**Background**

A solar cleaning contractor washes ground and roof arrays with hand brushes and wants battery robots that drive over the panels and wash them. It will own the fleet, run it daily and pay for every repair. The maker is a general metalworking firm that cuts, folds, welds, turns and mills, with regular suppliers for castings, extrusions, mouldings, plastics, finishing and electronics.

**Goals**

- Clean a strip at least 1 m wide, in both directions of travel, at 20 m/min or more.
- Work on wet glass sloping up to 20 degrees.
- Cross 50 mm gaps between panels, and frames or clamps standing 7 mm above the glass.
- Run 4 hours on a charge.
- Sense the edge of the array in time to stop. One button must halt travel and cleaning.
- Let the crew change worn cleaning and running parts on site with hand tools.

**Constraints**

- 150 robots a year, at a works cost below 4,500 euros each.
- At most 1,300 mm long, 1,350 mm wide and 250 mm high, to fit the van racks.
- At most 50 kg, carried by two people. Each carrying point must take 400 N.
- Charging from the fleet's existing chargers for 24 V packs (29.4 V, 7 A).
- Water comes through the crew's 3/8 inch hose at up to 10 bar. The hose drags with up to 50 N, from any side and up to 30 degrees downward. Use no more than 7 l/min at 3 bar.
- A knock of 150 N upward at an outer corner must do no damage.
- IP65, outdoors, in air from 5 to 45 °C.

**Design reasoning**

**What the slope and the hose ask**

I allow 43 kg, or 422 N. On 20 degrees, 144 N pulls downhill and the hose adds 50 N, so the robot must hold 194 N. The weight presses on the glass with 396 N, so the running gear needs a friction of 0.49. That is too much to count on with wet glass.

**Decisions**

1. **Suction, not ballast.** Ballast up to the 50 kg limit still needs 0.47, since it also pulls downhill. Two suction cups at 3.5 kPa act on diaphragms of about 0.021 m² each. They add about 145 N and bring the need down to 194 / 541 = 0.36. Each cup has its own fan. The cups stand 420 apart and are 160 long, so a 50 mm gap across the path opens only one at a time.

2. **Tracks, not four wheels.** A 120 mm wheel sinks 5.5 mm into a 50 mm gap at every crossing. A toothed belt on axles 350 apart bridges the gap, and five rollers a side, at most 52 apart, spread the load. The belt is a bought T10 type, 80 wide, with steel cords, a guide rib and a rubber tread.

3. **A brush at each end.** One brush would save about 7 kg, but in one direction the tracks would run over the cleaned strip. With two, a brush always follows the tracks. Each is 1,100 long and 140 across.

4. **Track drive.** Climbing takes 194 N × 60.5 mm / 2 = 5.9 N m a side, before losses. The bought 24 V right-angle gearmotor gives 15.3 N m at 60 rpm, which is 22.8 m/min, and has a power-off brake. At its 22.9 N m peak the belt pulls 380 N, 30 mm beyond the outer bearing. That puts about 0.95 kN on this bearing, before belt pretension. So two 6004 bearings in a flanged housing carry the shaft, which keeps the belt's pull off the gearbox's own bearings.

5. **Track change from outside.** The idler's axle slides 20 mm in a slot, 16 of it for slack. A jack screw sets the belt, and one M8 bolt clamps the axle. The rear hinge caps stand 3 mm from the belt, so less than 3 of the other 4 mm can be used to take up wear. The outriggers that carry the heads stand only 4 mm from the belt, so belt and drive wheel come off together.

6. **Floating brush heads.** Each head hinges on two outriggers and swings 8 degrees above level. Two depth bolts carry its weight with the bristles 6 mm deep, so that the weight doesn't load the brush motor. The beam is 50.8 × 66.7 box section with 3.2 walls, and its 44.4 inside width takes the 42 mm motor. A 1:1 toothed belt turns the brush at 250 rpm.

7. **Heads that come off.** The front head hangs on two ball lock pins, the rear one on two shoulder screws. The guide slots are open at the back, so a head slides off once these are out and its plug and water tube are free.

8. **A folded and welded hull.** A cast box would need a pattern, and machining on every sealed face. At 150 a year the cost aim favours cut and folded 5052 sheet: a 3.04 floor with end walls, and 4.76 side plates where bearings and outriggers bolt on. The lid is 1.52.

9. **Hose on a swivel arm.** The arm reaches 598 from the middle, 60 beyond the rear head. The 50 N drag, 30 degrees down, gives 25 N × 0.598 m + 43 N × 0.041 m = 17 N m at the lid. A bonded 3.04 plate takes this toward the side walls. The stainless arm, 11.1 × 2.5, sees 13.1 N m / 122 mm³ = 107 MPa where it leaves its holder.

10. **Water.** Five 110-degree nozzles stand 250 apart, about 91 above the glass at working depth. Each fan is 2 × 91 × tan 55° = 260 wide. Five at 1.2 l/min use 6 l/min at 3 bar.

11. **Power and stopping.** The pack holds 24 V × 40 Ah = 960 Wh. Tracks 40 W, brushes 50, fans 72, coils 19 and electronics 9 make 190 W, so 80% of the pack lasts 4.0 hours. The stop button drops the motor contactor and the brakes' supply. The water valve is still fed past the button, so it would stay open and the robot would go on spraying where it stands; it must move to this circuit, to fall shut with the brakes. All the coils together then draw 19 W / 24 V = 0.8 A, and the circuit is laid out for 1 A. The fans run on, because the robot needs their grip on a slope.

12. **Edge sensing.** Ultrasonic sensors look down at the brush corners and from the beams. Those in the beams lie about 171 ahead of the axle, which is 0.45 s at full speed.

**Making 150 a year**

- Laser-cut 5052, mostly folded: hull, lid, hoods, end plates, carriers and deck. No press tools.
- Stock sections: beams, ducts, spray bar and hose arm.
- Extruded 6063: the outriggers, whose long bolt holes come with the section.
- Milled or turned 6061: links, caps, drive wheels, housings and hubs. The wheels' tooth gaps are round-ended to suit an end mill.
- Turned 303 stainless: shafts and spindles, with ground bearing seats.
- Acetal: idlers, rollers, cups and bar clamps.
- Moulded EPDM: only the cup skirts need a mould.
- Nylon powder printing: the rain caps over the fan outlets.
- Bought: motors, fans, belts, brushes, bearings, seals, battery, drivers, sensors, valve and union.

**Cables and hoses**

- Each head has one 14-pole plug, and its cables run inside the beam.
- In the hull, water stays in one braided hose with crimped, threaded ends. The valve is outside the front wall, and four one-way drains let out a leak.
- Leads and hose to the lid have slack to lift it 200.

**Assembly**

1. Weld and anodise the hull; fit outriggers, caps, wall fittings and drains.
2. Bolt on bearing housings and gearmotors.
3. Fit tensioners, idlers and roller carriers; slide on each belt with its drive wheel.
4. Fit fans, skirts and cups.
5. Fit battery, deck and wiring.
6. Build the lid, connect it and close it with ten screws; then screw in the hose arm.
7. Build the heads. Start the brush motor's screws before its belt covers them.
8. Slide on the heads, pin them, plug them in and set their depth.

**Check against the brief**

- Strip width: met, 1,100 mm against 1,000. Washing is to be tested forward and missed in reverse: there the spray bar trails both brushes, so they run on glass that it hasn't just wetted. The rear head must get its own spray bar and a valve that the stop button's circuit feeds too, with only the leading bar open, since both would use 12 l/min; the added mass and cost, and the room under the hose arm, are to be worked out.
- Speed: met by the drive rating, 22.8 m/min against 20.
- 20 degree slope: torque met, 5.9 of 15.3 N m before losses. Grip to be tested; standing still needs 0.36, about 0.41 while one cup is over a gap, or 0.49 if a gap along the path opens both, and climbing adds the drag of cups and brushes. With both open that is too much to count on, so the robot's lanes must be laid to keep the cups off such gaps. A robot that loses its grip can fall on someone, so the hull must get an eye for a safety line, kept taut from an anchor at or above the array's upper edge. The load of the catch and a path clear of the hose arm and the bare brushes are to be worked out, and the crew will have to move the anchor along.
- 50 mm gap: met by the track's 350 mm run.
- 7 mm frames: to be tested. On such a frame a cup has only 0.2 to 1 mm of lift left, depending on how far its felt is crushed, before its floor meets the pressure sensor's stem, and 0.2 mm later its frame meets the fan guard. Both must get more room if the hull sags more.
- 4 hours: 4.0 calculated with no margin; to be tested. Climbing takes 194 N × 0.38 m/s = 74 W at the belts, so the tracks' 40 W needs a sum over a real route, and the pack must grow if that is higher.
- Edge sensing: to be tested. Telling an edge from a 50 mm gap leaves 121 of the 171 mm, against which the downhill stopping distance must be calculated.
- Stop button: met for travel and brushes, since the button's circuit feeds the contactor and the brakes; missed for water until it feeds the normally closed valve too. The fans keep running by choice.
- Repairs on site: met by layout. A belt needs its drive wheel off too, and the brush motor's screws are reached with a key past the belt.
- Size: met, about 1,165 long with the arm trailing, 1,204 wide over screw heads and 223 high, against 1,300, 1,350 and 250.
- Mass: robots of its kind suggest 38 kg, but the detailed pieces come to an estimated 43 kg. Below 50; to be weighed.
- 400 N at a handle: the bar sees 60 MPa. The folded cheeks that hold it are to be load-tested.
- 150 N knock: 38 N m about the hinge puts up to 1.6 kN on one guide screw; to be tested. At 7.3 mm from the cap that is 12 N m on an M6 thread, about 1,100 MPa if the shoulder's seat takes none, so the screw must get a thicker thread.
- Chargers: met, 29.4 V, 7 A socket.
- 10 bar: union, valve and braided hose are rated for it; the tube and push-in elbow after the valve are to be tested.
- 50 N hose drag: arm stress met, 107 MPa against a yield of about 205. The arm clears the raised spray bar by 12.8 mm unloaded, and its end fitting by about 10, but it bends about 7 mm there and the lid gives too, so contact is possible; the lid's tilt is to be calculated, and the whole to be tested.
- Water: met, 6 of 7 l/min. Spray fans overlap by only 10 mm, and part if the brushes are set more than about 2 mm deeper.
- IP65 and temperature: to be tested.
- Works cost: not costed; the parts must be priced against 4,500 euros.

I haven't yet put the safety line's eye, the rear spray bar with its valve, the front valve's move to the stop circuit and the stronger guide screws into the model that follows. Each of the four holds up its release.

design.py (build123d, millimetres) builds the pieces and their assembly, and ends with product, the parts list, where each made piece names the folder of its shop programs. Its other words: bodies: what moves as one, the first standing still; joins: how the copies of a body hold; joints: a tree, each at 0 in the pose drawn; stops: copies that meet at the end of a range; couples: gears, screws, belts and cables; rolls: how it runs on the floor; cables: drawn only; order: each copy with the way it comes from, and how far; show: about six seconds of the product at work; along: threaded on before the wire is fixed; yearly: how many are made in a year; spec: the ratings, loads, sizes and flows of such a product; drives: what moves each axis; tools: tool points with their payload. Part 1 of 4:

FILE: design.py
"""Tracked solar panel cleaning robot: two toothed tracks, two floating brush heads, suction cups, hose swivel and spray bar.

The front, with the spray bar, is at -x. A head's own frame has its origin on the hinge, x toward the brush and +y toward the belt.
"""
import math
from functools import cache

from build123d import *
from build123d.topology import SkipClean


# Stock sheet, and threads
THIN, MEDIUM, THICK, PLATE = 1.52, 2.28, 3.04, 4.76
EDGE_BREAK = 0.3  # on the cut edges of lid and side plates, which are too large to tumble
G_EIGHTH, G_HALF = 9.728, 20.955  # ISO 228 pipe threads
PITCH = {3: 0.5, 4: 0.7, 5: 0.8, 6: 1, 8: 1.25, 10: 1.5, 16: 1, 22: 1, G_EIGHTH: 0.907, G_HALF: 1.814}
CLEAR = {3: 3.4, 4: 4.5, 5: 5.5, 6: 6.6, 8: 8.5, 10: 10.5, 16: 16.5, 22: 22.5}
CLINCH = {3: (4.2, 6.3, 1.5), 4: (5.4, 7.9, 2), 5: (6.35, 8.7, 2)}  # self-clinching nuts: hole, outside, height

# Hull and lid
HULL_L, HULL_W, FLOOR_Z, LID_Z = 572, 340, 20, 159
LID_PLAY, LID_SKIRT, LID_SCREW_Z, LID_SCREW_X, LID_SCREW_Y = 0.4, 22, 147, 240, 135
GASKET_T, GASKET_GAP, GASKET_W = 5, 3.3, 10
END_X, SIDE_Y = HULL_L / 2, HULL_W / 2
SIDE_IN, FLOOR_TOP, LID_UNDER = SIDE_Y - PLATE, FLOOR_Z + THICK, LID_Z - THIN
WALL_TOP = LID_UNDER - GASKET_GAP
SOCKET_Y, SOCKET_Z, SOCKET_OUT, SOCKET_REACH = 70, 60, 11, 24  # head plugs and water valve
VALVE_W, VALVE_T, VALVE_COIL, GLAND_Y = 26, 22, 48, 30
GLAND_PITCH = 1.5  # the cable gland's thread, M16 x 1.5 to EN 60423
PANEL_Z, SWITCH_Y, CHARGE_Y, SWITCH_DEPTH = 121, 115, -110, 33  # main switch and charging socket on the rear wall
CAMERA_AT, FLOOR_DRAIN_AT, STEM_L = (65, -146), (250, 149), 22
ANTENNA_X, ANTENNA_H, BREATHER_X = 100, 29, 38
DOUBLER, STOP_AT = (150, 312), (58, 78)  # the plate under the swivel, and the stop button beyond the arm holder's sweep

# Tracks: T10-1080 belts with a K10 guide
AXLE_X, AXLE_Z, TRACK_Y, TRACK_W = 175, 66, 224, 80
TRACK_PITCH, WHEEL_TEETH, WHEEL_R, TRACK_TOOTH = 10, 38, 59.5, (5.3, 3.5, 2.5)
TREAD_GROOVE = (2, 1.4, 1.2)  # wide, narrow, deep
GAP_W, GAP_DEEP, GAP_PHASE = 6.35, 3.5, 90  # a mill's round gap, with the T10 gap's play at the root and the tip of the belt's tooth
GUIDE_W, GUIDE_H, GROOVE_W, GROOVE_D = 10, 6, 12, 105
TIP_R = WHEEL_R - TRACK_TOOTH[2]
RIM_BORE, WEB_BORE, HUB_D, SPOKES, SPOKE_W, SPOKE_PHASE = 106, 95, 38, 5, 4, 12
SPOKE_R = 3.5  # a mill's corners in the wheel's windows
WEB_IN, WEB_OUT, HUB_FACE, HUB_RECESS = -12, 10, 7, 28
WHEEL_HEX, HEX_BLANK, SLEEVE_D = 17, 19.4, 25  # the hexagon that drives the wheel, and the sleeve that it is clamped against
KEY_W, KEY_L, KEY_AT, KEY_SUNK, KEY_PROUD = 5, 28, -21, 3, 2.3  # DIN 6885, in the gearmotor
WASHER_D = 26

# Track bearings and gearmotors, measured out from the hull's side
WHEEL_BEARING, BRUSH_BEARING = (20, 27, 42, 12), (15, 21.4, 35, 11)  # 6004 and 6202: bore, inner ring, outside, width
SEAT_TIGHT, SLIP, RING_TIGHT, RING_FREE, PLASTIC_TIGHT = 0.01, 0.03, 0.02, 0.02, 0.04  # only the ring that turns is tight
WHEEL_SEAT, BRUSH_SEAT, HUB_SEAT = WHEEL_BEARING[2] + RING_FREE, BRUSH_BEARING[2] + RING_FREE, WHEEL_BEARING[2] - RING_TIGHT
PILOT_D, PILOT_H, GEAR_PCD, GEAR_BORE, GEAR_W, GEAR_SQUARE, GEAR_MOTOR_D, GEAR_MOTOR_END = 46, 3, 70, 14, 62, 72, 60, 186
COLLAR_W, SEAL_D, SEAL_W, HOUSING_SPIGOT, HOUSING_FLANGE, HOUSING_L = 8, 35, 7, 54, 6, 40
INNER_BEARING = PILOT_H - PLATE
COLLAR_AT = INNER_BEARING + WHEEL_BEARING[3]
OUTER_BEARING = COLLAR_AT + COLLAR_W
SLEEVE_AT = OUTER_BEARING + WHEEL_BEARING[3]
HOUSING_STEP = SLEEVE_AT + 0.2
TRACK_OUT = TRACK_Y - SIDE_Y
SHAFT_START, SHAFT_END = -40, TRACK_OUT + HUB_FACE - 0.3
SLEEVE_L, HEX_AT = TRACK_OUT + WEB_IN - SLEEVE_AT, TRACK_OUT + WEB_IN - 1

# Idlers, measured out from the middle of the track
TYRE_T, TYRE_W, TYRE_LIP, IDLER_BORE, IDLER_IN, IDLER_OUT, IDLER_SEAT = 3, 30, 2, 100, -27, 7, 2
IDLER_HOLES, IDLER_HOLE_D, IDLER_PCD, IDLER_PHASE = 8, 18, 75, 37
IDLER_DISH, DISH_FLOOR = 44, 5.5
HUB_OUTSIDE, HUB_SHOULDER, HUB_FLANGE, HUB_FLANGE_T, HUB_PCD, HUB_TAP = 49, 35, 68, 3.5, 59, 14  # the metal hub that holds the bearings
CIRCLIP_D, CIRCLIP_T, CIRCLIP_GROOVE = 44.5, 1.75, 1.85  # DIN 472
IDLER_BACK = IDLER_SEAT - 2 * WHEEL_BEARING[3]
TYRE_AT = GROOVE_W / 2 + TYRE_LIP
TYRE_TIGHT = 1  # a tyre's bore is so much smaller than its seat

# Track tensioners, worked from outside: the bolt in the idler's middle clamps its axle, and a jack screw on the side plate pushes it back
TENSION_SLACK, TENSION_SPARE = 16, 4  # slack enough to lift the belt's guide out
TENSION_OFF, TENSION_BLOCK = (TENSION_SPARE - TENSION_SLACK) / 2, (50, 2 * (AXLE_Z - FLOOR_TOP - 0.5))
TENSION_T, TENSION_BOSS, TENSION_H, TENSION_TAP, FOOT_D, FOOT_T = 5, 18, 20, 13.5, 40, 12
TENSION_LUG, LUG_X, LUG_SCREW, LUG_SUNK, LUG_COUNTERBORE, JACK_OUT, JACK_L = (16, 40, 12.5), 124, 13, 4.5, 8, 7.5, 50
O_RING, O_GROOVE = (40, 1.5), (2.4, 1.15)  # round the idler's slot: bore and cord, width and depth

# Roller carriers
CARRIER_L, CARRIER_W, CARRIER_TOP, CARRIER_FOOT, NOTCH_W, NOTCH_TOP = 162, 86, 55, 11, 38, 37
ROLLER_XS, ROLLER_MODULE, ROLLER_RIBS, ROLLER_BORE, ROLLER_AXLE_D, ROLLER_NECK = (-93, -52, 0, 52, 93), 1.5, 19, 8.1, 7.938, 22
ROLLER_R = ROLLER_MODULE * (ROLLER_RIBS + 2) / 2
ROLLER_Z = AXLE_Z - TIP_R + ROLLER_R
RAIL_H, RAIL_SCREWS_AT, TOP_SCREW_X = 24, ((-66, -7), (-41, 0), (-27, -7), (66, -7)), -28
CARRIER_PINHOLES, PINHOLE_Z = (-72, -18, 72), 45
ROLLER_AXLE_L = CARRIER_W - 4 * THICK
ROLLER_L = ROLLER_AXLE_L - 0.6
CHEEK_X, CHEEK_FLANGE, CHEEK_REACH, CHEEK_TOP, CHEEK_KNEE, CHEEK_NOSE = 63, 18, 87, 112, 38, 90
CHEEK_WINDOWS, CHEEK_WINDOW_D, CHEEK_SCREW_X, CHEEK_SCREW_ZS, FOOT_SCREW_OUT = ((25, 91), (61, 79)), 25, 73, (82, 104), 22
HANDLE_D, HANDLE_OUT, HANDLE_Z = 12.7, 80, 84
HANDLE_L = 2 * (CHEEK_X - MEDIUM)

# Head mounts
HINGE_X, HINGE_Z, DROOP, SWING = 265, 73, 2.5, 8  # the slots allow SWING from level: the spray bar stays under the hose arm, and the bristles can be set 17 deep
DIP = 2  # the depth bolts are set to carry the head, with its bristles 6 deep
OUTRIGGER_W, OUTRIGGER_H, OUTRIGGER_L, OUTRIGGER_T, OUTRIGGER_PORTS = 40, 70, 77, 2.5, (12.5, 28)
CAP_T, CAP_EAR, LINK_T, BUSH_FLANGE, BUSH_D, PIN_D, PIN_HEAD, PIN_HEAD_L, PIN_EYE = 12.7, 3, 9.525, 1, 12, 10, 14, 34, 29
FORK_PLAY, SHOULDER_L, PIN_LOCK, NUT_PLATE = 1.5, 16, 25, (35, 68, 7.94)  # play at each side for the welded hull's width; the lock pin's grip
GUIDE_R, GUIDE_ANGLE, GUIDE_D, LINK_BACK, LINK_SCREW_X, LINK_SCREW_PITCH, LINK_WINDOW = 24, 84, 8, -19, 38, 18, (21, 10, 22)
CAP_OUT = SIDE_Y + OUTRIGGER_L + CAP_T
LINK_IN = CAP_OUT + BUSH_FLANGE + FORK_PLAY
PIN_GRIP = LINK_IN - CAP_OUT + LINK_T + FORK_PLAY
BRACKET_W, BRACKET_T, BRACKET_H, BRACKET_DEPTH = 20, 25, 56, 16
DEPTH_Y, DEPTH_Z, DEPTH_L, RIVET_D, RIVET_L, RIVET_HEAD = 205, -20, 35, 9, 13, 1.5

# Brush heads
HEAD_Y, HEAD_TIP, SHELF_W, TIP_RADIUS, EYE_X, EYE_D = 600, 271, 45, 15, 236, 35
BEAM_BACK, BEAM_W, BEAM_H, BEAM_T, BEAM_RELIEF = 49, 50.8, 66.675, 3.175, 1.6
BEAM_END, BEAM_X, BEAM_FRONT, SHELF_TOP = HEAD_Y - MEDIUM, BEAM_BACK + BEAM_W / 2, BEAM_BACK + BEAM_W, BEAM_H / 2 + MEDIUM
DRAIN_AT, DRAIN_D, ENTRY_Y, ENTRY_Z, ENTRY_D = (-375, -19), 12, 150, -10, 24
BELT_CENTRES, BELT_PITCH, PULLEY_TEETH, PULLEY_R, BELT_W = 107.5, 5, 18, 13.75, 9  # HTD 305-5M-9
MOTOR_TRAVEL, PILOT_SUNK, SHAFT_HOLE = 0.8, 2.5, 14  # the motor slides each way to tension the belt
BRUSH_L, BRUSH_D, BRUSH_Z, TUFT_ROWS, TUFTS, TUFT_H = 1100, 140, 5, 65, 32, 9
BRUSH_X = BEAM_X + math.sqrt(BELT_CENTRES**2 - BRUSH_Z**2)
CORE_BORE, DRIVE_PIN_D, DRIVE_PIN_L, DRIVE_PIN_AT = 25, 5, 32, -6
PLUG_D, PLUG_L, PLUG_HOLLOW = CORE_BORE - 0.1, 28, (16, 15)  # the spindles slip into the brush by hand
WAVE_SPRING = (34, 28, 8)  # outside, inside and fitted length; it takes up 2 each way in the brush's length
ARM_Y, ARM_T, ARM_NECK, ARM_TIP, ARM_PLAY, NOTCH_Y, CABLE_NOTCH = 558, 12.7, 52, 210, 0.6, 554, 8
MOTOR_D, MOTOR_L, MOTOR_PILOT, MOTOR_PCD, PULLEY_BORE, PULLEY_FLAT, PULLEY_Y, PULLEY_HUB, PULLEY_END = 42, 130, 25, 35, 10, 4.2, 572, 9, 593
SPACER_XS, SPACER_Z, BLOCK_SCREW, BLOCK_W, BLOCK_H = (56.5, 201), 17, 11.5, 44, 43
SPACER_L, BLOCK_L, BLOCK_Y = BEAM_END - ARM_Y - ARM_T, BEAM_END - ARM_Y + 0.4, ARM_Y - 0.4
SHELF_SCREW_X, SHELF_SCREW_Y, ARM_SCREW_Y = 15, 593, ARM_Y + ARM_T / 2
SENSOR_X, SENSOR_Y, SENSOR_SIZE, SENSOR_SCREW, WIRE_Y, WIRE_Z, WIRE_HOLE = 243, 572, (30, 32, 13), 9, 584, 26, 7
TRACK_SENSOR_X = BEAM_X + 10
WATER_Y, WATER_HOLE, WATER_HOLE_Z, WATER_SLOT_X = 570, 19, 14, 127

# Hoods and spray bar
HOOD_IN, HOOD_OUT, HOOD_TOP, HOOD_XS, HOOD_REAR, HOOD_FRONT, HOOD_FOOT = 524, 587.5, 88.5, (130, 244), 58, 66, 16
HOOD_SCREW_XS, HOOD_SCREW_Y, HOOD_PINHOLES, CORNER_GAP = (111, 186, 261), 592, (149, 225), 0.6
HOOD_HEEL = HOOD_XS[0] - (HOOD_TOP - SHELF_TOP - THIN) / math.tan(math.radians(HOOD_REAR))
CLAMP_DOWN, CLAMP_Y, CLAMP_L, CLAMP_H, CLAMP_W, CLAMP_SCREW, CLAMP_SUNK, CLAMP_SLIT = 34, 541, 36, 18, 28, 12, 5, 1.5
BAR_D, BAR_WALL, BAR_L, NOZZLE_YS, BOSS_L, BOSS_SPIGOT = 12.7, 1.9, 1112, (-500, -250, 0, 250, 500), 11, 6

# Hose swivel
BASE_D, BASE_H, BASE_BOSS, BASE_BOSS_L, BASE_PCD, UNION_D, UNION_FLAT = 58, 10, 30, 12, 46, 32, 17
HOSE_Z, HOSE_ANGLE, HOSE_D, HOSE_WALL, HOSE_START, HOSE_END = 200, -2.5, 11.112, 2.5, 9, 584
HOSE_THREAD, HOSE_RELIEF = UNION_FLAT - HOSE_START, (8.4, 1.5)  # G1/8 at both ends
HOLDER_L, HOLDER_W, HOLDER_UP, HOLDER_DOWN, HOLDER_SCREW, HOLDER_SUNK, HOLDER_EYES, HOLDER_EYE_DOWN = 56, 20, 8, 25, 12.5, 32, (36, 51), 21
ELBOW_Z, ELBOW_REACH, FERRULE_D, FERRULE_REACH, HOSE_END_L = 121, 24, 13, 40, 28

# Suction units
DISC_X, DISC_D, DISC_H, DISC_GAP, DISC_WALL, DISC_PCD = 210, 120, 14, 2, 2.5, 94
FAN_FLANGE, FAN_PCD, FAN_D, FAN_H, FAN_INLET, DUCT_D, DUCT_WALL, OUTLET_D = 88, 78, 68, 62, 50, 63.5, 1.6, 56
CUP_W, CUP_LONGER, CUP_Z, CUP_T, CUP_H, CUP_TRAY, CUP_MOUTH, MOUTH_R, CUP_SCREW = 160, 100, 1, 6, 9, 142, 64, 8, 38
CUP_LAND, CUP_RECESS, CUP_RAMP, CUP_SUNK = (108, 128), 1.5, 25, 0.5  # the land between the two ramps, and their angle
FELT_W, FELT_T, FELT_GROOVE, CUP_PORT_D, BLEED_D, BLEED_X = 7.5, 3, (6.35, 2.2), 10, 3.5, 52
CUP_PIN_Y, CUP_PIN_D, CUP_PIN_L, FRAME_WINDOW_L = 74, 8, 12, 126
SKIRT_W, SKIRT_TOP, SKIRT_LOW, SKIRT_T, SKIRT_R, SKIRT_SCREW, SKIRT_SCREW_PITCH, PRESSURE_AT = 140, 116, 94, 1.5, 16, 64, 56, 55
SKIRT_STOP_D, SKIRT_STOP = 6, 1.2  # rings in the skirt's holes, which end its squeeze at a fifth
DUCT_L = WALL_TOP - FLOOR_TOP - FAN_H

# Battery, deck and electrics
BATTERY, TRAY_H, PILLAR_AT, PILLAR_L, PAD_T = (240, 170, 76), 24, (125, 70), 80, 6
DECK_L, DECK_W, DECK_Z = 300, 256, FLOOR_TOP + THIN + PILLAR_L
DECK_TOP, LUG_T = DECK_Z + THICK, 3
UNITS = {  # middle on the deck, size, number of sockets
    "Track driver": ((-92, 14), (92, 60, 18), 5), "Brush driver": ((-92, -108), (92, 36, 18), 5), "Terminal block": ((88, 110), (96, 24, 18), 8),
    "Fuse": ((118, 40), (40, 22, 18), 2), "Contactor": ((-15, 111), (52, 34, 19), 4), "Radio": ((-105, -45), (60, 36, 16), 3)}
BOARD_AT, BOARD_L, BOARD_W, BOARD_T, BOARD_HOLES, BOARD_LIFT = (50, -75), 130, 90, 1.6, (60, 40), 8
BOARD_SOCKETS = {
    "supply": (47, 38), "stop": (33, 38), "contactor": (21, 38), "valve": (8, 38), "brake 1": (-10, 38), "brake 2": (-34, 38),
    "track driver": (-50, 22), "brush driver": (-50, 9), "radio": (-50, -4), "camera": (-50, -17),
    "head 1": (-45, -38), "head 2": (-25, -38), "pressure 1": (-8, -38), "pressure 2": (7, -38), "fan 1": (23, -38), "fan 2": (39, -38)}

UP, DOWN = (Align.CENTER, Align.CENTER, Align.MIN), (Align.CENTER, Align.CENTER, Align.MAX)
SIDES = (-1, 1)


# ---- Places and features that many pieces share

def at(point, way=(0, 0, 1), x=None):
    """A place at a point, with its z along way."""
    return Location(Plane(point, x_dir=x or ((1, 0, 0) if abs(way[0]) < 0.9 else (0, 1, 0)), z_dir=way))


def polar(r, angle):
    return r * math.cos(math.radians(angle)), r * math.sin(math.radians(angle))


def circle_of(d, count, start=0):
    return [polar(d / 2, start + 360 * k / count) for k in range(count)]


def corners(a, b):
    return [(i * a, j * b) for i in SIDES for j in SIDES]


def outward(side, x, y, z):
    """A place on one side of the robot, with its z pointing away from the middle."""
    return at((x, side * y, z), (0, side, 0))


def holes(places, d, depth):
    with Locations(*places):
        Cylinder(d / 2, depth, align=DOWN, mode=Mode.SUBTRACT)


def chamfered(profile):
    """The points of a profile; a third number cuts that corner off."""
    points = []
    for before, (a, b, *size), after in zip([profile[-1], *profile], profile, [*profile[1:], profile[0]]):
        for other in (before, after) if size else ():
            way = Vector((other[0] - a) / 2, other[1] - b).normalized() * size[0]
            points.append((a + 2 * way.X, b + way.Y))
        points += [] if size else [(a, b)]
    return points


def turned(profile, mode=Mode.ADD):
    """Revolves a profile of (diameter, z) about z."""
    with BuildSketch(Plane.XZ) as half:
        Polygon(*[(d / 2, z) for d, z in chamfered(profile)], align=None)
    revolve(half.sketch, Axis.Z, mode=mode)


def core_of(d):
    return round(d - PITCH[d], 1)


def drilled_depth(d, depth):
    return depth + 2 * PITCH[d]


@cache
def blind_thread(d, depth):
    core, deep = core_of(d), drilled_depth(d, depth)
    with BuildPart() as hole:
        turned([(0, 0), (0, -deep - 0.3 * core), (core, -deep), (core, -depth), (d, -depth), (d, 0)])
    return hole.part


def taps(places, d, depth):
    with Locations(*places):
        add(blind_thread(d, depth), mode=Mode.SUBTRACT)


def folded(path, t, plane):
    """The section of a sheet that lies to the right of a path, bent at an inside radius of one thickness."""
    path = [Vector(p) for p in path]
    ways = [(b - a).normalized() for a, b in zip(path, path[1:])]
    rights = [Vector(w.Y, -w.X) for w in ways]
    back = [p + (a + b) * (t / (1 + a.dot(b))) for p, a, b in zip(path, [rights[0], *rights], [*rights, rights[-1]])]
    with BuildSketch(plane) as section:
        Polygon(*[(p.X, p.Y) for p in back + path[::-1]], align=None)
        for front, rear, a, b in zip(path[1:], back[1:], ways, ways[1:]):
            for corner, radius in zip((front, rear), (t, 2 * t) if a.cross(b).Z > 0 else (2 * t, t)):
                fillet(section.vertices().sort_by_distance(corner)[0], radius)
    return section.sketch


def toothed_circle(r, teeth, gap, start=90):
    """The outline of a timing pulley."""
    wide, narrow, deep = gap
    return [polar(radius, start + 360 * k / teeth + math.degrees(off / 2 / radius)) for k in range(teeth)
            for radius, off in ((r, -wide), (r - deep, -narrow), (r - deep, narrow), (r, wide))]


def toothed_loop(centres, pitch_r, r, pitch, tooth):
    """One face of a belt on two equal wheels, r from their middles, notched toward them at each pitch."""
    wide, narrow, deep = tooth
    half = centres + math.pi * pitch_r

    def point(s, radius):
        flip, s = divmod(s % (2 * half), half)
        x, y = polar(radius, 90 + math.degrees(min(s, math.pi * pitch_r) / pitch_r))
        x += max(s - math.pi * pitch_r, 0) - centres / 2
        return (-x, -y) if flip else (x, y)

    return [point(k * pitch + off / 2, radius) for k in range(round(2 * half / pitch))
            for radius, off in ((r, -wide), (r - deep, -narrow), (r - deep, narrow), (r, wide))]


# ---- Hull

ENDS = [Rot(0, 0, 180), Location()]  # front, rear
CUPS = [end * Pos(DISC_X, 0, 0) for end in ENDS]
SKIRT_SCREWS = [p for k in (0.5, 1.5) for p in corners(SKIRT_SCREW, k * SKIRT_SCREW_PITCH)] + corners(SKIRT_SCREW_PITCH / 2, SKIRT_SCREW + CUP_LONGER / 2)
SKIRT_TAPS = [cup * at((*p, FLOOR_Z), (0, 0, -1)) for cup in CUPS for p in SKIRT_SCREWS]
LID_END_HOLES = [end * at((END_X, s * LID_SCREW_Y, LID_SCREW_Z), (1, 0, 0)) for end in ENDS for s in SIDES]
LID_SIDE_XS = (-LID_SCREW_X, 0, LID_SCREW_X)
LID_SIDE_HOLES = [outward(s, x, SIDE_Y, LID_SCREW_Z) for s in SIDES for x in LID_SIDE_XS]
HEAD_SOCKETS = [end * at((END_X, SOCKET_Y, SOCKET_Z), (1, 0, 0)) for end in ENDS]
VALVE, GLAND = (ENDS[0] * at((END_X, y, SOCKET_Z), (1, 0, 0), (0, -1, 0)) for y in (-SOCKET_Y, GLAND_Y))
SWITCH, CHARGE = (at((END_X, y, PANEL_Z), (1, 0, 0)) for y in (SWITCH_Y, CHARGE_Y))
CAMERA = at((*CAMERA_AT, FLOOR_Z), (0, 0, -1))
PANEL_HOLES = [*HEAD_SOCKETS, VALVE, GLAND, CHARGE, CAMERA]
FLOOR_DRAINS = [at((*p, FLOOR_Z), (0, 0, -1)) for p in corners(*FLOOR_DRAIN_AT)]
CUP_PINS = [cup * at((0, s * CUP_PIN_Y, FLOOR_Z), (0, 0, -1)) for cup in CUPS for s in SIDES]
FLOOR_TAPS = {3: SKIRT_TAPS, 5: CUP_PINS, 16: FLOOR_DRAINS}
PRESSURES = [cup * Pos(0, -PRESSURE_AT, FLOOR_TOP) for cup in CUPS]
FAN_SCREWS, GEAR_SCREWS = circle_of(FAN_PCD, 4, 45), circle_of(GEAR_PCD, 4, 45)
SIDE_NUTS = [Pos(x, LID_SCREW_Z, PLATE) for x in LID_SIDE_XS]
SIDE_TAPS = [Pos(s * CHEEK_SCREW_X, z, PLATE) for s in SIDES for z in CHEEK_SCREW_ZS] + [Pos(LUG_X, AXLE_Z + s * LUG_SCREW, PLATE) for s in SIDES]


def make_hull_pan():
    with BuildPart() as pan:
        extrude(folded([(END_X, WALL_TOP), (END_X, FLOOR_Z), (-END_X, FLOOR_Z), (-END_X, WALL_TOP)], THICK, Plane.XZ), SIDE_IN, both=True)
        holes([cup * Pos(0, 0, FLOOR_TOP) for cup in CUPS], FAN_INLET, THICK)
        holes([cup * Pos(*p, FLOOR_TOP) for cup in CUPS for p in FAN_SCREWS], CLEAR[4], THICK)
        holes([(*p, FLOOR_TOP) for p in corners(*PILLAR_AT)], CLEAR[5], THICK)
        holes(PRESSURES, CLEAR[8], THICK)
        holes(PANEL_HOLES, CLEAR[16], THICK)
        holes([SWITCH], CLEAR[22], THICK)
        for d, places in FLOOR_TAPS.items():
            holes(places, d, THICK)
        holes(LID_END_HOLES, CLINCH[4][0], THICK)
    return pan.part


def make_side_plate():
    with BuildPart() as plate:
        with BuildSketch() as outline:
            with Locations((0, FLOOR_Z)):
                Rectangle(HULL_L, WALL_TOP - FLOOR_Z, align=(Align.CENTER, Align.MIN))
            fillet(outline.vertices().group_by(Axis.Y)[0], 2 * THICK)
            with Locations((AXLE_X + TENSION_OFF, AXLE_Z)):  # the idler's travel
                SlotCenterToCenter(TENSION_SLACK + TENSION_SPARE, CLEAR[8], mode=Mode.SUBTRACT)
        extrude(amount=PLATE)
        holes([(-AXLE_X, AXLE_Z, PLATE)], HOUSING_SPIGOT + 0.5, PLATE)
        holes([(x - AXLE_X, y + AXLE_Z, PLATE) for x, y in GEAR_SCREWS], CLEAR[5], PLATE)
        holes([(s * HINGE_X + x, HINGE_Z + y, PLATE) for s in SIDES for x, y in corners(*OUTRIGGER_PORTS)], CLEAR[5], PLATE)
        holes(SIDE_NUTS, CLINCH[4][0], PLATE)
        holes(SIDE_TAPS, 4, PLATE)
    return plate.part


LID_X, LID_Y = END_X + LID_PLAY + THIN, SIDE_Y + LID_PLAY + THIN
LID_CORNER_X, LID_CORNER_Y, LID_CORNER_H = LID_X - 0.5, LID_Y - THIN - CORNER_GAP, LID_SKIRT - 2 * THIN - 0.5  # where the skirts end
LID_SCREWS = [p * Pos(0, 0, LID_PLAY + THIN) for p in LID_END_HOLES + LID_SIDE_HOLES]
LID_STEMS = [Pos(x, 0, LID_Z) for x in (-ANTENNA_X, ANTENNA_X, BREATHER_X)]
BASE_SCREWS, DISC_SCREWS = circle_of(BASE_PCD, 4, 45), circle_of(DISC_PCD, 3)


def make_lid():
    hem = LID_Z - LID_SKIRT
    with BuildPart() as lid:
        extrude(folded([(-LID_X, hem), (-LID_X, LID_Z), (LID_X, LID_Z), (LID_X, hem)], THIN, Plane.XZ), LID_Y - 2 * THIN, both=True)
        extrude(folded([(-LID_Y, hem), (-LID_Y, LID_Z), (LID_Y, LID_Z), (LID_Y, hem)], THIN, Plane.YZ), LID_X - 2 * THIN, both=True)
        with Locations(*[(0, s * (LID_Y - THIN / 2), hem) for s in SIDES]):  # the skirts run on to close the corners
            Box(2 * LID_CORNER_X, THIN, LID_CORNER_H, align=UP)
        with Locations(*[(s * (LID_X - THIN / 2), 0, hem) for s in SIDES]):
            Box(THIN, 2 * LID_CORNER_Y, LID_CORNER_H, align=UP)
        holes(LID_SCREWS + [Pos(*p, LID_Z) for p in BASE_SCREWS], CLEAR[4], THIN)
        holes([(0, 0, LID_Z)], BASE_BOSS + 0.5, THIN)
        holes(LID_STEMS, CLEAR[8], THIN)
        holes([(*STOP_AT, LID_Z)], CLEAR[16], THIN)
        holes([cup * Pos(0, 0, LID_Z) for cup in CUPS], OUTLET_D, THIN)
        holes([cup * Pos(*p, LID_Z) for cup in CUPS for p in DISC_SCREWS], CLEAR[3], THIN)
    return lid.part


def make_lid_doubler():
    """Bonded under the lid, it carries the hose arm's moment out to the side walls."""
    with BuildPart() as doubler:
        with BuildSketch():
            RectangleRounded(*DOUBLER, 10)
        extrude(amount=THICK)
        holes([(0, 0, THICK)], BASE_BOSS + 0.5, THICK)
        holes([(*p, THICK) for p in BASE_SCREWS], CLEAR[4], THICK)
        holes([(BREATHER_X, 0, THICK)], CLEAR[8], THICK)
        holes([(*STOP_AT, THICK)], CLEAR[16], THICK)
    return doubler.part


def make_lid_gasket():
    with BuildPart() as gasket:
        with BuildSketch():
            RectangleRounded(HULL_L - 1, HULL_W - 1, 2)
            RectangleRounded(HULL_L - 2 * GASKET_W, HULL_W - 2 * GASKET_W, 4, mode=Mode.SUBTRACT)
        extrude(amount=GASKET_T)
    return gasket.part


# ---- Tracks

HOUSING_OUTSIDE = [(HOUSING_SPIGOT, -4.5, 0.5), (HOUSING_SPIGOT, 0), (80, 0, 0.5), (80, HOUSING_FLANGE, 0.5), (52, HOUSING_FLANGE), (52, HOUSING_L, 1)]
HOUSING_INSIDE = [(SLEEVE_D + 2, HOUSING_L), (SLEEVE_D + 2, HOUSING_STEP + SEAL_W), (SEAL_D, HOUSING_STEP + SEAL_W), (SEAL_D, HOUSING_STEP, 0.5), (WHEEL_SEAT, HOUSING_STEP),
                  (WHEEL_SEAT, INNER_BEARING + 0.2, 0.5), (PILOT_D + SLIP, INNER_BEARING + 0.2), (PILOT_D + SLIP, -4.5, 0.5)]
JOURNAL = WHEEL_BEARING[0] + SEAT_TIGHT
SHAFT = [(0, SHAFT_START), (GEAR_BORE - SLIP, SHAFT_START, 1), (GEAR_BORE - SLIP, INNER_BEARING - 1), (JOURNAL, INNER_BEARING - 1, 0.7), (JOURNAL, COLLAR_AT),
         (25, COLLAR_AT, 0.3), (25, OUTER_BEARING, 0.3), (JOURNAL, OUTER_BEARING), (JOURNAL, SLEEVE_AT - 0.3), (WHEEL_BEARING[0] - SLIP, SLEEVE_AT),
         (WHEEL_BEARING[0] - SLIP, HEX_AT), (HEX_BLANK, HEX_AT), (HEX_BLANK, SHAFT_END, 1.5), (0, SHAFT_END)]
SLEEVE = [(WHEEL_BEARING[0], 0), (SLEEVE_D, 0), (SLEEVE_D, SLEEVE_L, 0.4), (WHEEL_BEARING[0], SLEEVE_L)]
END_TAP, KEY_FLOOR = 16, GEAR_BORE / 2 - KEY_SUNK


def make_bearing_housing():
    with BuildPart() as housing:
        turned(HOUSING_OUTSIDE + HOUSING_INSIDE)
        holes([(*p, HOUSING_FLANGE) for p in GEAR_SCREWS], CLEAR[5], HOUSING_FLANGE)
    return housing.part


def make_drive_shaft():
    with BuildPart() as shaft:
        turned(SHAFT)
        with BuildSketch(Plane.XY.offset(HEX_AT)):
            Circle(JOURNAL)
            RegularPolygon((WHEEL_HEX - SLIP) / 2, 6, major_radius=False, mode=Mode.SUBTRACT)
        extrude(amount=SHAFT_END - HEX_AT, mode=Mode.SUBTRACT)
        taps([(0, 0, SHAFT_END)], 8, END_TAP)
        with BuildSketch(Plane.YZ.offset(KEY_FLOOR)):
            with Locations((0, KEY_AT)):
                SlotOverall(KEY_L, KEY_W, rotation=90)
        extrude(amount=KEY_SUNK, mode=Mode.SUBTRACT)
    return shaft.part


def make_seal_sleeve():
    with BuildPart() as sleeve:
        turned(SLEEVE)
    return sleeve.part


def guide_groove(floor):
    turned([(floor, -GROOVE_W / 2), (130, -GROOVE_W / 2), (130, GROOVE_W / 2), (floor, GROOVE_W / 2)], Mode.SUBTRACT)


WHEEL_FRONT = [(RIM_BORE + 1, TRACK_W / 2), (RIM_BORE, TRACK_W / 2 - 0.5), (RIM_BORE, WEB_OUT), (HUB_RECESS, WEB_OUT), (HUB_RECESS, HUB_FACE)]
WHEEL_BACK = [(RIM_BORE + 1, -TRACK_W / 2), (RIM_BORE, -TRACK_W / 2 + 0.5), (RIM_BORE, WEB_IN), (WHEEL_HEX + 1.2, WEB_IN), (WHEEL_HEX, WEB_IN + 0.6)]


def make_drive_wheel():
    with BuildPart() as wheel:
        with BuildSketch():
            Circle(WHEEL_R)
            with PolarLocations(WHEEL_R, WHEEL_TEETH, GAP_PHASE):
                SlotOverall(2 * GAP_DEEP, GAP_W, mode=Mode.SUBTRACT)
            RegularPolygon(WHEEL_HEX / 2, 6, major_radius=False, mode=Mode.SUBTRACT)
        extrude(amount=TRACK_W / 2, both=True)
        for recess in (WHEEL_FRONT, WHEEL_BACK):
            turned([(0, recess[0][1]), *recess, (0, recess[-1][1])], Mode.SUBTRACT)
        guide_groove(GROOVE_D)
        with BuildSketch() as windows:
            Circle(WEB_BORE / 2)
            Circle(HUB_D / 2, mode=Mode.SUBTRACT)
            with PolarLocations(0, SPOKES, SPOKE_PHASE):
                Rectangle(WEB_BORE, SPOKE_W, align=(Align.MIN, Align.CENTER), mode=Mode.SUBTRACT)
            fillet(windows.vertices(), SPOKE_R)
        extrude(amount=TRACK_W / 2, both=True, mode=Mode.SUBTRACT)
    return wheel.part


TYRE_SEAT, IDLER_D = 2 * (TIP_R - TYRE_T), 2 * TIP_R - 2
IDLER_FRONT = [(IDLER_BORE + 2, TRACK_W / 2), (IDLER_BORE, TRACK_W / 2 - 1), (IDLER_BORE, IDLER_OUT), (IDLER_DISH, IDLER_OUT), (IDLER_DISH, DISH_FLOOR)]
IDLER_REAR = [(IDLER_BORE + 2, -TRACK_W / 2), (IDLER_BORE, -TRACK_W / 2 + 1), (IDLER_BORE, IDLER_IN), (HUB_OUTSIDE + 1.6, IDLER_IN), (HUB_OUTSIDE, IDLER_IN + 0.8), (HUB_OUTSIDE, DISH_FLOOR)]
IDLER_WINDOWS = [Pos(*p, IDLER_OUT) for p in circle_of(IDLER_PCD, IDLER_HOLES, IDLER_PHASE)]
TYRES_AT = (-TYRE_AT - TYRE_W, TYRE_AT)
HUB_BACK, HUB_END = IDLER_IN - HUB_FLANGE_T, DISH_FLOOR - 0.2
HUB_TAPS, HUB_SCREWS = ([at((*p, z), (0, 0, -1)) for p in circle_of(HUB_PCD, 4, IDLER_PHASE + 180 / IDLER_HOLES)] for z in (IDLER_IN, HUB_BACK))
HUB_SPIGOT = [(HUB_FLANGE, HUB_BACK, 0.5), (HUB_FLANGE, IDLER_IN, 0.5), (HUB_OUTSIDE - SLIP, IDLER_IN), (HUB_OUTSIDE - SLIP, HUB_END, 0.8)]
HUB_INSIDE = [(HUB_SHOULDER, HUB_END), (HUB_SHOULDER, IDLER_SEAT), (HUB_SEAT, IDLER_SEAT), (HUB_SEAT, HUB_BACK, 0.8)]


def make_idler():
    with BuildPart() as idler:
        Cylinder(IDLER_D / 2, TRACK_W)
        for recess in (IDLER_FRONT, IDLER_REAR):
            turned([(0, recess[0][1]), *recess, (0, DISH_FLOOR)], Mode.SUBTRACT)
        for z in TYRES_AT:
            turned([(TYRE_SEAT, z), (130, z), (130, z + TYRE_W), (TYRE_SEAT, z + TYRE_W)], Mode.SUBTRACT)
        guide_groove(GROOVE_D)
        holes(IDLER_WINDOWS, IDLER_HOLE_D, IDLER_OUT - IDLER_IN)
        taps(HUB_TAPS, 4, HUB_TAP)
    return idler.part


def make_idler_hub():
    with BuildPart() as hub:
        turned(HUB_SPIGOT + HUB_INSIDE)
        holes([(0, 0, IDLER_BACK)], CIRCLIP_D, CIRCLIP_GROOVE)
        holes(HUB_SCREWS, CLEAR[4], HUB_FLANGE_T)
    return hub.part


def make_tube(outside, inside, length):
    with BuildPart() as tube:
        with BuildSketch():
            Circle(outside / 2)
            Circle(inside / 2, mode=Mode.SUBTRACT)
        extrude(amount=length)
    return tube.part


def make_idler_tyre():
    return make_tube(2 * TIP_R, TYRE_SEAT - TYRE_TIGHT, TYRE_W)


AXLE_STEP, AXLE_END = TRACK_OUT + IDLER_BACK, TRACK_OUT + IDLER_SEAT - 0.3
IDLER_AXLE = [(0, 0), (FOOT_D, 0, 0.5), (FOOT_D, FOOT_T, 0.5), (26, FOOT_T), (26, AXLE_STEP, 0.3),
              (WHEEL_BEARING[0] - SLIP, AXLE_STEP), (WHEEL_BEARING[0] - SLIP, AXLE_END, 0.8), (0, AXLE_END)]


def make_idler_axle():
    with BuildPart() as axle:
        turned(IDLER_AXLE)
        holes([(0, 0, AXLE_END)], CLEAR[8], AXLE_END)
    return axle.part


def make_wheel_washer():
    return make_tube(WASHER_D, CLEAR[8], THICK)


def make_tension_block():
    """The axle bolt's nut, inside the hull: its thread is blind, its O-ring shuts the slot, and the floor keeps it from turning."""
    with BuildPart() as block:
        with BuildSketch():
            with Locations((TENSION_OFF, 0)):
                RectangleRounded(*TENSION_BLOCK, 4)
        extrude(amount=TENSION_T)
        Cylinder(TENSION_BOSS / 2, TENSION_H, align=UP)
        with Locations((TENSION_OFF, 0)):
            add(make_tube(sum(O_RING) + O_GROOVE[0], sum(O_RING) - O_GROOVE[0], O_GROOVE[1]), mode=Mode.SUBTRACT)
        taps([at((0, 0, 0), (0, 0, -1))], 8, TENSION_TAP)
    return block.part


LUG_SCREWS, LUG_JACK = [Pos(0, s * LUG_SCREW, TENSION_LUG[2]) for s in SIDES], at((-TENSION_LUG[0] / 2, 0, JACK_OUT), (-1, 0, 0))


def make_tension_lug():
    length, width, height = TENSION_LUG
    with BuildPart() as lug:
        with BuildSketch():
            RectangleRounded(length, width, 2)
        extrude(amount=height)
        holes(LUG_SCREWS, CLEAR[4], height)
        holes(LUG_SCREWS, LUG_COUNTERBORE, LUG_SUNK)
        holes([LUG_JACK], 5, length)
    return lug.part


CARRIER_TAPS = [Pos(*p, CARRIER_TOP) for p in corners(CHEEK_SCREW_X, FOOT_SCREW_OUT)]
TOP_SCREW = Pos(TOP_SCREW_X, FOOT_SCREW_OUT, CARRIER_TOP)
RAIL_SCREWS = [outward(1, x, CARRIER_W / 2, ROLLER_Z + z) for x, z in RAIL_SCREWS_AT]
LEG_SCREWS = [outward(s, x, CARRIER_W / 2, ROLLER_Z) for s in SIDES for x in ROLLER_XS[1::2]]


def make_carrier():
    y = CARRIER_W / 2
    with BuildPart() as carrier:
        extrude(folded([(-y, CARRIER_FOOT), (-y, CARRIER_TOP), (y, CARRIER_TOP), (y, CARRIER_FOOT)], THICK, Plane.YZ), CARRIER_L / 2, both=True)
        with BuildSketch(Plane.XZ):
            RectangleRounded(NOTCH_W, 2 * NOTCH_TOP, 8)
        extrude(amount=y, both=True, mode=Mode.SUBTRACT)
        holes([*CARRIER_TAPS, TOP_SCREW], 3, THICK)
        holes(LEG_SCREWS, CLEAR[4], THICK)
        holes(RAIL_SCREWS, CLEAR[3], THICK)
        holes(CARRIER_EYES, 3.2, THICK)
    return carrier.part


CARRIER_EYES = [outward(1, -x, CARRIER_W / 2, PINHOLE_Z) for x in CARRIER_PINHOLES]
RAIL_TAPS = [Pos(*p, THICK) for p in RAIL_SCREWS_AT]


def make_roller_rail():
    with BuildPart() as rail:
        with BuildSketch():
            RectangleRounded(2 * ROLLER_XS[-1] + 16, RAIL_H, 7)
        extrude(amount=THICK)
        holes([(x, 0, THICK) for x in ROLLER_XS], CLEAR[4], THICK)
        holes(RAIL_TAPS, 3, THICK)
    return rail.part


def rib_flank():
    """Radius and half angle of a 20 degree involute rib at its root, base circle, pitch circle and tip."""
    pitch_r = ROLLER_MODULE * ROLLER_RIBS / 2
    base = pitch_r * math.cos(math.radians(20))
    roll = lambda r: math.degrees(math.tan(a := math.acos(min(base / r, 1))) - a)
    return [(r, 90 / ROLLER_RIBS + roll(pitch_r) - roll(r)) for r in (pitch_r - 1.25 * ROLLER_MODULE, base, pitch_r, ROLLER_R)]


def make_roller():
    root, base, middle, tip = rib_flank()
    step = 360 / ROLLER_RIBS
    with BuildPart() as roller:
        with BuildSketch():
            with BuildLine():
                for a in (k * step for k in range(ROLLER_RIBS)):
                    for s in SIDES:
                        Line(*[polar(r, a + s * off) for r, off in (root, base)])
                        ThreePointArc(*[polar(r, a + s * off) for r, off in (base, middle, tip)])
                    CenterArc((0, 0), tip[0], a - tip[1], 2 * tip[1])
                    CenterArc((0, 0), root[0], a + root[1], step - 2 * root[1])
            make_face()
            Circle(ROLLER_BORE / 2, mode=Mode.SUBTRACT)
        extrude(amount=ROLLER_L / 2, both=True)
        guide_groove(ROLLER_NECK)
    return roller.part


ROD_TAP = 10


def rod_profile(d, length):
    return [(0, -length / 2), (d, -length / 2, 0.4), (d, length / 2, 0.4), (0, length / 2)]


def make_tapped_rod(d, length, thread):
    with BuildPart() as rod:
        turned(rod_profile(d, length))
        taps([at((0, 0, s * length / 2), (0, 0, s)) for s in SIDES], thread, ROD_TAP)
    return rod.part


def make_roller_axle():
    return make_tapped_rod(ROLLER_AXLE_D, ROLLER_AXLE_L, 4)


def make_handle():
    return make_tapped_rod(HANDLE_D, HANDLE_L, 5)


def make_right_cheek():
    """Its origin lies on the floor under the hull's side, with y pointing out."""
    inner, edge, bend = CHEEK_X - MEDIUM, CHEEK_X + CHEEK_FLANGE, 2 * MEDIUM
    with BuildPart() as cheek:
        with BuildSketch(Plane.YZ.offset(inner)) as web:
            Polygon((bend, CARRIER_TOP + bend), (CHEEK_REACH, CARRIER_TOP + bend), (CHEEK_REACH, CHEEK_NOSE), (CHEEK_KNEE, CHEEK_TOP), (bend, CHEEK_TOP), align=None)
            fillet(web.vertices().sort_by_distance((CHEEK_REACH, CHEEK_NOSE))[0], 4)
            with Locations(*CHEEK_WINDOWS):
                Circle(CHEEK_WINDOW_D / 2, mode=Mode.SUBTRACT)
        extrude(amount=MEDIUM)
        foot_y = TRACK_OUT - CARRIER_W / 2 + 2 * THICK
        extrude(folded([(edge, CARRIER_TOP), (inner, CARRIER_TOP), (inner, CARRIER_TOP + bend + 1)], MEDIUM, Plane.XZ.offset(-foot_y)), CHEEK_REACH - foot_y, dir=(0, 1, 0))
        extrude(folded([(edge, 0), (inner, 0), (inner, bend + 1)], MEDIUM, Plane.XY.offset(CARRIER_TOP + bend)), CHEEK_TOP - CARRIER_TOP - bend, dir=(0, 0, 1))
        holes([at((CHEEK_X, HANDLE_OUT, HANDLE_Z), (1, 0, 0))], CLEAR[5], MEDIUM)
        holes([outward(1, CHEEK_SCREW_X, MEDIUM, z) for z in CHEEK_SCREW_ZS], CLEAR[4], MEDIUM)
        holes([(CHEEK_SCREW_X, TRACK_OUT + s * FOOT_SCREW_OUT, CARRIER_TOP + MEDIUM) for s in SIDES], CLEAR[3], MEDIUM)
    return cheek.part


def make_left_cheek():
    return mirror(make_right_cheek(), Plane.YZ)


# ---- Head mounts

PORTS = corners(*OUTRIGGER_PORTS)
GUIDES = [polar(GUIDE_R, s * GUIDE_ANGLE) for s in SIDES]


def outrigger_section():
    """An extruded box with a hole for a through bolt in each corner and two grooves on top and below."""
    w, h = OUTRIGGER_W - 2 * OUTRIGGER_T, OUTRIGGER_H - 2 * OUTRIGGER_T
    with BuildSketch() as room:
        Rectangle(w, h)
        with Locations(*corners(w / 2, h / 2)):
            RectangleRounded(w - 2 * OUTRIGGER_PORTS[0] + 10, h - 2 * OUTRIGGER_PORTS[1] + 10, 4, mode=Mode.SUBTRACT)
    with BuildSketch() as section:
        RectangleRounded(OUTRIGGER_W, OUTRIGGER_H, 2)
        add(room.sketch, mode=Mode.SUBTRACT)
        with Locations(*corners(OUTRIGGER_PORTS[0], OUTRIGGER_H / 2)):
            Circle(1.2, mode=Mode.SUBTRACT)
        with Locations(*PORTS):
            Circle(CLEAR[5] / 2, mode=Mode.SUBTRACT)
    return section.sketch


def make_outrigger():
    with BuildPart() as outrigger:
        extrude(outrigger_section(), OUTRIGGER_L)
    return outrigger.part


def make_nut_plate():
    width, height, t = NUT_PLATE
    with BuildPart() as plate:
        with BuildSketch():
            RectangleRounded(width, height, 3)
            RectangleRounded(width - 16, height - 26, 5, mode=Mode.SUBTRACT)
        extrude(amount=t)
        holes([(*p, t) for p in PORTS], 5, t)
    return plate.part


CAP_SUNK, CAP_COUNTERBORE, LINK_SUNK, LINK_COUNTERBORE = 5.5, 9.5, 6.2, 11
BALL_ROOM = (16, CAP_T + PIN_GRIP - PIN_LOCK)


def make_cap(bore, ball_room=None):
    w, h = OUTRIGGER_W + 2, OUTRIGGER_H + 2
    with BuildPart() as cap:
        with BuildSketch() as outline:
            Rectangle(w, h)
            with Locations(*corners((w - CAP_EAR) / 2, (h - CAP_EAR) / 2)):
                Circle(CAP_EAR)
            fillet([v for edge in outline.edges().filter_by(GeomType.LINE) for v in edge.vertices()], 7)
        extrude(amount=CAP_T)
        holes([(*p, CAP_T) for p in PORTS], CLEAR[5], CAP_T)
        holes([(*p, CAP_T) for p in PORTS], CAP_COUNTERBORE, CAP_SUNK)
        holes([(*p, CAP_T) for p in GUIDES], 6, CAP_T)
        holes([(0, 0, CAP_T)], bore, CAP_T)
        if ball_room:  # for the lock pin's balls
            holes([at((0, 0, 0), (0, 0, -1))], *ball_room)
    return cap.part


def make_outrigger_cap():
    return make_cap(8)


def make_pin_cap():
    return make_cap(PIN_D, BALL_ROOM)


LINK_SCREWS = [(LINK_SCREW_X, k * LINK_SCREW_PITCH) for k in (-1, 0, 1)]
SLOT_PLAY = 0.8


def make_link():
    """The slots' front ends stop the swing. They are open at the back, so that the head slides off once its two pins are out."""
    stop = GUIDE_ANGLE - SWING + math.degrees(SLOT_PLAY / 2 / GUIDE_R)
    with BuildPart() as link:
        with BuildSketch() as outline:
            with Locations((LINK_BACK, 0)):
                Rectangle(BEAM_BACK - LINK_BACK, BEAM_H, align=(Align.MIN, Align.CENTER))
            with Locations((LINK_WINDOW[0], 0)):
                RectangleRounded(*LINK_WINDOW[1:], 3.5, mode=Mode.SUBTRACT)
            for start, end in ((-90, -stop), (stop, 90)):
                SlotArc(Edge.make_circle(GUIDE_R, start_angle=start, end_angle=end), GUIDE_D + SLOT_PLAY, mode=Mode.SUBTRACT)
            with Locations(*[(0, s * GUIDE_R) for s in SIDES]):
                Rectangle(-LINK_BACK, GUIDE_D + SLOT_PLAY, align=(Align.MAX, Align.CENTER), mode=Mode.SUBTRACT)
            fillet(outline.vertices().group_by(Axis.X)[0], 2.4)
        extrude(amount=LINK_T)
        holes([(0, 0, LINK_T)], BUSH_D, LINK_T)
        holes([(*p, LINK_T) for p in LINK_SCREWS], CLEAR[6], LINK_T)
        holes([(*p, LINK_T) for p in LINK_SCREWS], LINK_COUNTERBORE, LINK_SUNK)
    return link.part


BRACKET_TAPS = [Pos(*p, 0) for p in LINK_SCREWS]

BRACKET_BOLTS = [at((BEAM_BACK, s * LINK_SCREW_PITCH / 2, -BRACKET_T / 2), (1, 0, 0)) for s in SIDES]


def make_head_bracket():
    with BuildPart() as bracket:
        with BuildSketch():
            with Locations((BEAM_BACK - BRACKET_W / 2, 0)):
                RectangleRounded(BRACKET_W, BRACKET_H, 1)
        extrude(amount=-BRACKET_T)
        taps(BRACKET_TAPS, 6, BRACKET_DEPTH)
        holes(BRACKET_BOLTS, 6, BRACKET_W)
    return bracket.part


# ---- Brush heads

def on_back(y, z):
    return at((BEAM_BACK, y, z), (-1, 0, 0))


def on_front(y, z):
    return at((BEAM_FRONT, y, z), (1, 0, 0))


def on_top(y, z=BEAM_H / 2):
    return [Pos(BEAM_X + s * SHELF_SCREW_X, y, z) for s in SIDES]


BRACKET_HOLES = [(s * (LINK_IN - BRACKET_T / 2), k * LINK_SCREW_PITCH / 2) for s in SIDES for k in SIDES]
BEAM_TAPS = on_top(SHELF_SCREW_Y) + on_top(-SHELF_SCREW_Y) + on_top(-ARM_SCREW_Y)
TRACK_SENSORS = [at((TRACK_SENSOR_X, s * TRACK_Y, -BEAM_H / 2), (0, 0, -1)) for s in SIDES]  # ahead of the tracks
BEAM_HOLES = {CLEAR[3]: on_top(ARM_SCREW_Y), CLEAR[6]: [on_back(*p) for p in BRACKET_HOLES], ENTRY_D: [on_back(s * ENTRY_Y, ENTRY_Z) for s in SIDES],
              DRAIN_D: [on_back(*DRAIN_AT)], RIVET_D: [on_back(s * DEPTH_Y, DEPTH_Z) for s in SIDES],
              12.5: [on_front(*p) for p in BRACKET_HOLES], WATER_HOLE: [on_front(-WATER_Y, WATER_HOLE_Z)], WIRE_HOLE: [on_front(-WIRE_Y, WIRE_Z)]}  # on the brush side
NOTCH_R = 3.5


def make_beam():
    with BuildPart() as beam:
        with BuildSketch(Plane.XZ):
            with Locations((BEAM_X, 0)):
                Rectangle(BEAM_W, BEAM_H)
                Rectangle(BEAM_W - 2 * BEAM_T, BEAM_H - 2 * BEAM_T, mode=Mode.SUBTRACT)
        extrude(amount=BEAM_END, both=True)
        chamfer(beam.edges().filter_by(Axis.X).group_by(Axis.Z)[-1], BEAM_RELIEF)  # clears the end plates' bends
        with BuildSketch(Plane.YZ.offset(BEAM_FRONT)):  # the way out for the drive arm and belt
            with Locations((BEAM_END, 0)):
                RectangleRounded(2 * (BEAM_END - NOTCH_Y), BEAM_H - 2 * BEAM_T, NOTCH_R)
        extrude(amount=-BEAM_T, mode=Mode.SUBTRACT)
        for d, places in [(3, BEAM_TAPS), (16, TRACK_SENSORS), *BEAM_HOLES.items()]:
            holes(places, d, BEAM_T)
    return beam.part


SPACERS = [(x, s * SPACER_Z) for x in SPACER_XS for s in SIDES]
BLOCK_SCREWS = [(BRUSH_X + x, z) for x, z in corners(BLOCK_SCREW, BLOCK_SCREW)]
MOTOR_SCREWS = [(BEAM_X + x, z) for x, z in circle_of(MOTOR_PCD, 4)]
ARM_TOP = BEAM_H / 2 - BEAM_T
ARM_TAPS, ARM_DEPTH = [at((BEAM_X + s * SHELF_SCREW_X, -ARM_TOP, ARM_T / 2), (0, -1, 0)) for s in SIDES], 8


def make_drive_arm():
    """Lies flat: its z runs out along the beam, and its y points down. Two screws draw it up against the beam's top wall."""
    rear, front, foot = BEAM_BACK + BEAM_T + ARM_PLAY, BEAM_FRONT, ARM_TOP - ARM_PLAY
    with BuildPart() as arm:
        with BuildSketch() as outline:
            neck = [(front + 20, ARM_NECK / 2), (ARM_TIP, ARM_NECK / 2)]
            Polygon((rear, -ARM_TOP), (front, -ARM_TOP), *[(x, -y) for x, y in neck], *neck[::-1], (front, foot), (rear, foot), align=None)
            fillet(outline.vertices().group_by(Axis.X)[-1], 6)
            with Locations((BEAM_X, -ARM_TOP)):
                SlotOverall(2 * CABLE_NOTCH, CABLE_NOTCH, rotation=90, mode=Mode.SUBTRACT)
            with Locations(*MOTOR_SCREWS):
                SlotCenterToCenter(2 * MOTOR_TRAVEL, CLEAR[4], mode=Mode.SUBTRACT)
        extrude(amount=ARM_T)
        with BuildSketch():
            with Locations((BEAM_X, 0)):
                SlotCenterToCenter(2 * MOTOR_TRAVEL, MOTOR_PILOT + 0.1)
        extrude(amount=PILOT_SUNK, mode=Mode.SUBTRACT)
        holes([(BEAM_X, 0, ARM_T)], SHAFT_HOLE, ARM_T)
        holes([(*p, ARM_T) for p in SPACERS], 4, ARM_T)
        holes([(BRUSH_X, -BRUSH_Z, ARM_T)], 29, ARM_T)
        holes([at((BRUSH_X, -BRUSH_Z, 0), (0, 0, -1))], BRUSH_SEAT, BRUSH_BEARING[3])
        with Locations((BRUSH_X, -BRUSH_Z)):
            add(lead_in(BRUSH_SEAT), mode=Mode.SUBTRACT)
        taps(ARM_TAPS, 3, ARM_DEPTH)
    return arm.part


@cache
def lead_in(d):
    with BuildPart() as cone:
        Cone(d / 2 + 0.5, d / 2, 0.5, align=UP)
    return cone.part


BLOCK_TAPS, BLOCK_DEPTH, BLOCK_DROP = [Pos(x - BRUSH_X, z - BRUSH_Z, BLOCK_L) for x, z in BLOCK_SCREWS], 10, 1
BLOCK_SEAT, BLOCK_BORE = ARM_Y - BLOCK_Y + BRUSH_BEARING[3] + WAVE_SPRING[2], 14


def make_bearing_block():
    """Its bearing floats, and the wave spring behind it keeps both spindles home in the brush."""
    with BuildPart() as block:
        with BuildSketch():
            with Locations((0, -BLOCK_DROP)):
                RectangleRounded(BLOCK_W, BLOCK_H, 4)
        extrude(amount=BLOCK_L)
        for d, depth in ((BRUSH_SEAT, BLOCK_SEAT), (BLOCK_BORE, BLOCK_L)):
            holes([at((0, 0, 0), (0, 0, -1))], d, depth)
        add(lead_in(BRUSH_SEAT), mode=Mode.SUBTRACT)
        taps(BLOCK_TAPS, 4, BLOCK_DEPTH)
    return block.part


SPINDLE_STEP, SPINDLE_END = ARM_Y - BRUSH_L / 2, PULLEY_END - BRUSH_L / 2
SPINDLE_NECK, SPINDLE_SEAT = SPINDLE_STEP + BRUSH_BEARING[3] + 1, BRUSH_BEARING[0] + SEAT_TIGHT
SPINDLE = [(0, -PLUG_L), (PLUG_D, -PLUG_L, 1), (PLUG_D, 0), (31, 0, 0.3), (31, 3, 0.5), (20, 3), (20, SPINDLE_STEP, 0.3), (SPINDLE_SEAT, SPINDLE_STEP),
           (SPINDLE_SEAT, SPINDLE_NECK, 0.6), (PULLEY_BORE - SLIP, SPINDLE_NECK), (PULLEY_BORE - SLIP, SPINDLE_END, 0.5), (0, SPINDLE_END)]
SPINDLE_FLAT, SPINDLE_PIN = (PULLEY_Y - BRUSH_L / 2 + PULLEY_HUB / 2, 8), at((CORE_BORE / 2, 0, DRIVE_PIN_AT), (1, 0, 0))


def make_brush_spindle():
    with BuildPart() as spindle:
        turned(SPINDLE)
        holes([at((0, 0, -PLUG_L), (0, 0, -1))], *PLUG_HOLLOW)
        holes([SPINDLE_PIN * Pos(0, 0, 1)], DRIVE_PIN_D - 0.02, CORE_BORE + 2)
        with Locations((PULLEY_FLAT, 0, SPINDLE_FLAT[0])):
            Box(PULLEY_BORE, PULLEY_BORE, SPINDLE_FLAT[1], align=(Align.MIN, Align.CENTER, Align.CENTER), mode=Mode.SUBTRACT)
    return spindle.part


def shelf_nuts(side):
    return [Pos(x, side * HOOD_SCREW_Y, SHELF_TOP) for x in HOOD_SCREW_XS]


def sensor_screws(side):
    return [Pos(SENSOR_X, side * SENSOR_Y + s * SENSOR_SCREW, SHELF_TOP) for s in SIDES]


def make_end_plate(side, screws):
    path = [(side * (HEAD_Y - SHELF_W), SHELF_TOP), (side * HEAD_Y, SHELF_TOP), (side * HEAD_Y, -BEAM_H / 2)][::side]
    with BuildPart() as plate:
        extrude(folded(path, MEDIUM, Plane.YZ.offset(BEAM_BACK)), HEAD_TIP - BEAM_BACK, dir=(1, 0, 0))
        fillet(plate.edges().filter_by(Axis.Y).group_by(Axis.Z)[0].sort_by(Axis.X)[-1], TIP_RADIUS)
        holes([outward(side, EYE_X, HEAD_Y, 0)], EYE_D, MEDIUM)
        holes([outward(side, x, HEAD_Y, z) for x, z in screws], CLEAR[4], MEDIUM)
        holes(on_top(side * SHELF_SCREW_Y, SHELF_TOP) + on_top(side * ARM_SCREW_Y, SHELF_TOP), CLEAR[3], MEDIUM)
        holes(shelf_nuts(side), CLINCH[3][0], MEDIUM)
        holes(sensor_screws(side), CLEAR[3], MEDIUM)
        if side < 0:
            with BuildSketch(Plane.XY.offset(SHELF_TOP)):  # for the water tube
                with Locations((WATER_SLOT_X, -WATER_Y)):
                    SlotOverall(36, 13)
            extrude(amount=-MEDIUM, mode=Mode.SUBTRACT)
    return plate.part


def make_drive_end_plate():
    return make_end_plate(1, SPACERS)


def make_idle_end_plate():
    return make_end_plate(-1, BLOCK_SCREWS)


def on_slope(y, down=CLAMP_DOWN):
    """A place on the hoods' front slope, with its x running down it."""
    run, drop = polar(1, HOOD_FRONT)
    return at((HOOD_XS[1] + down * run, y, HOOD_TOP - down * drop), (drop, 0, run), (run, 0, -drop))
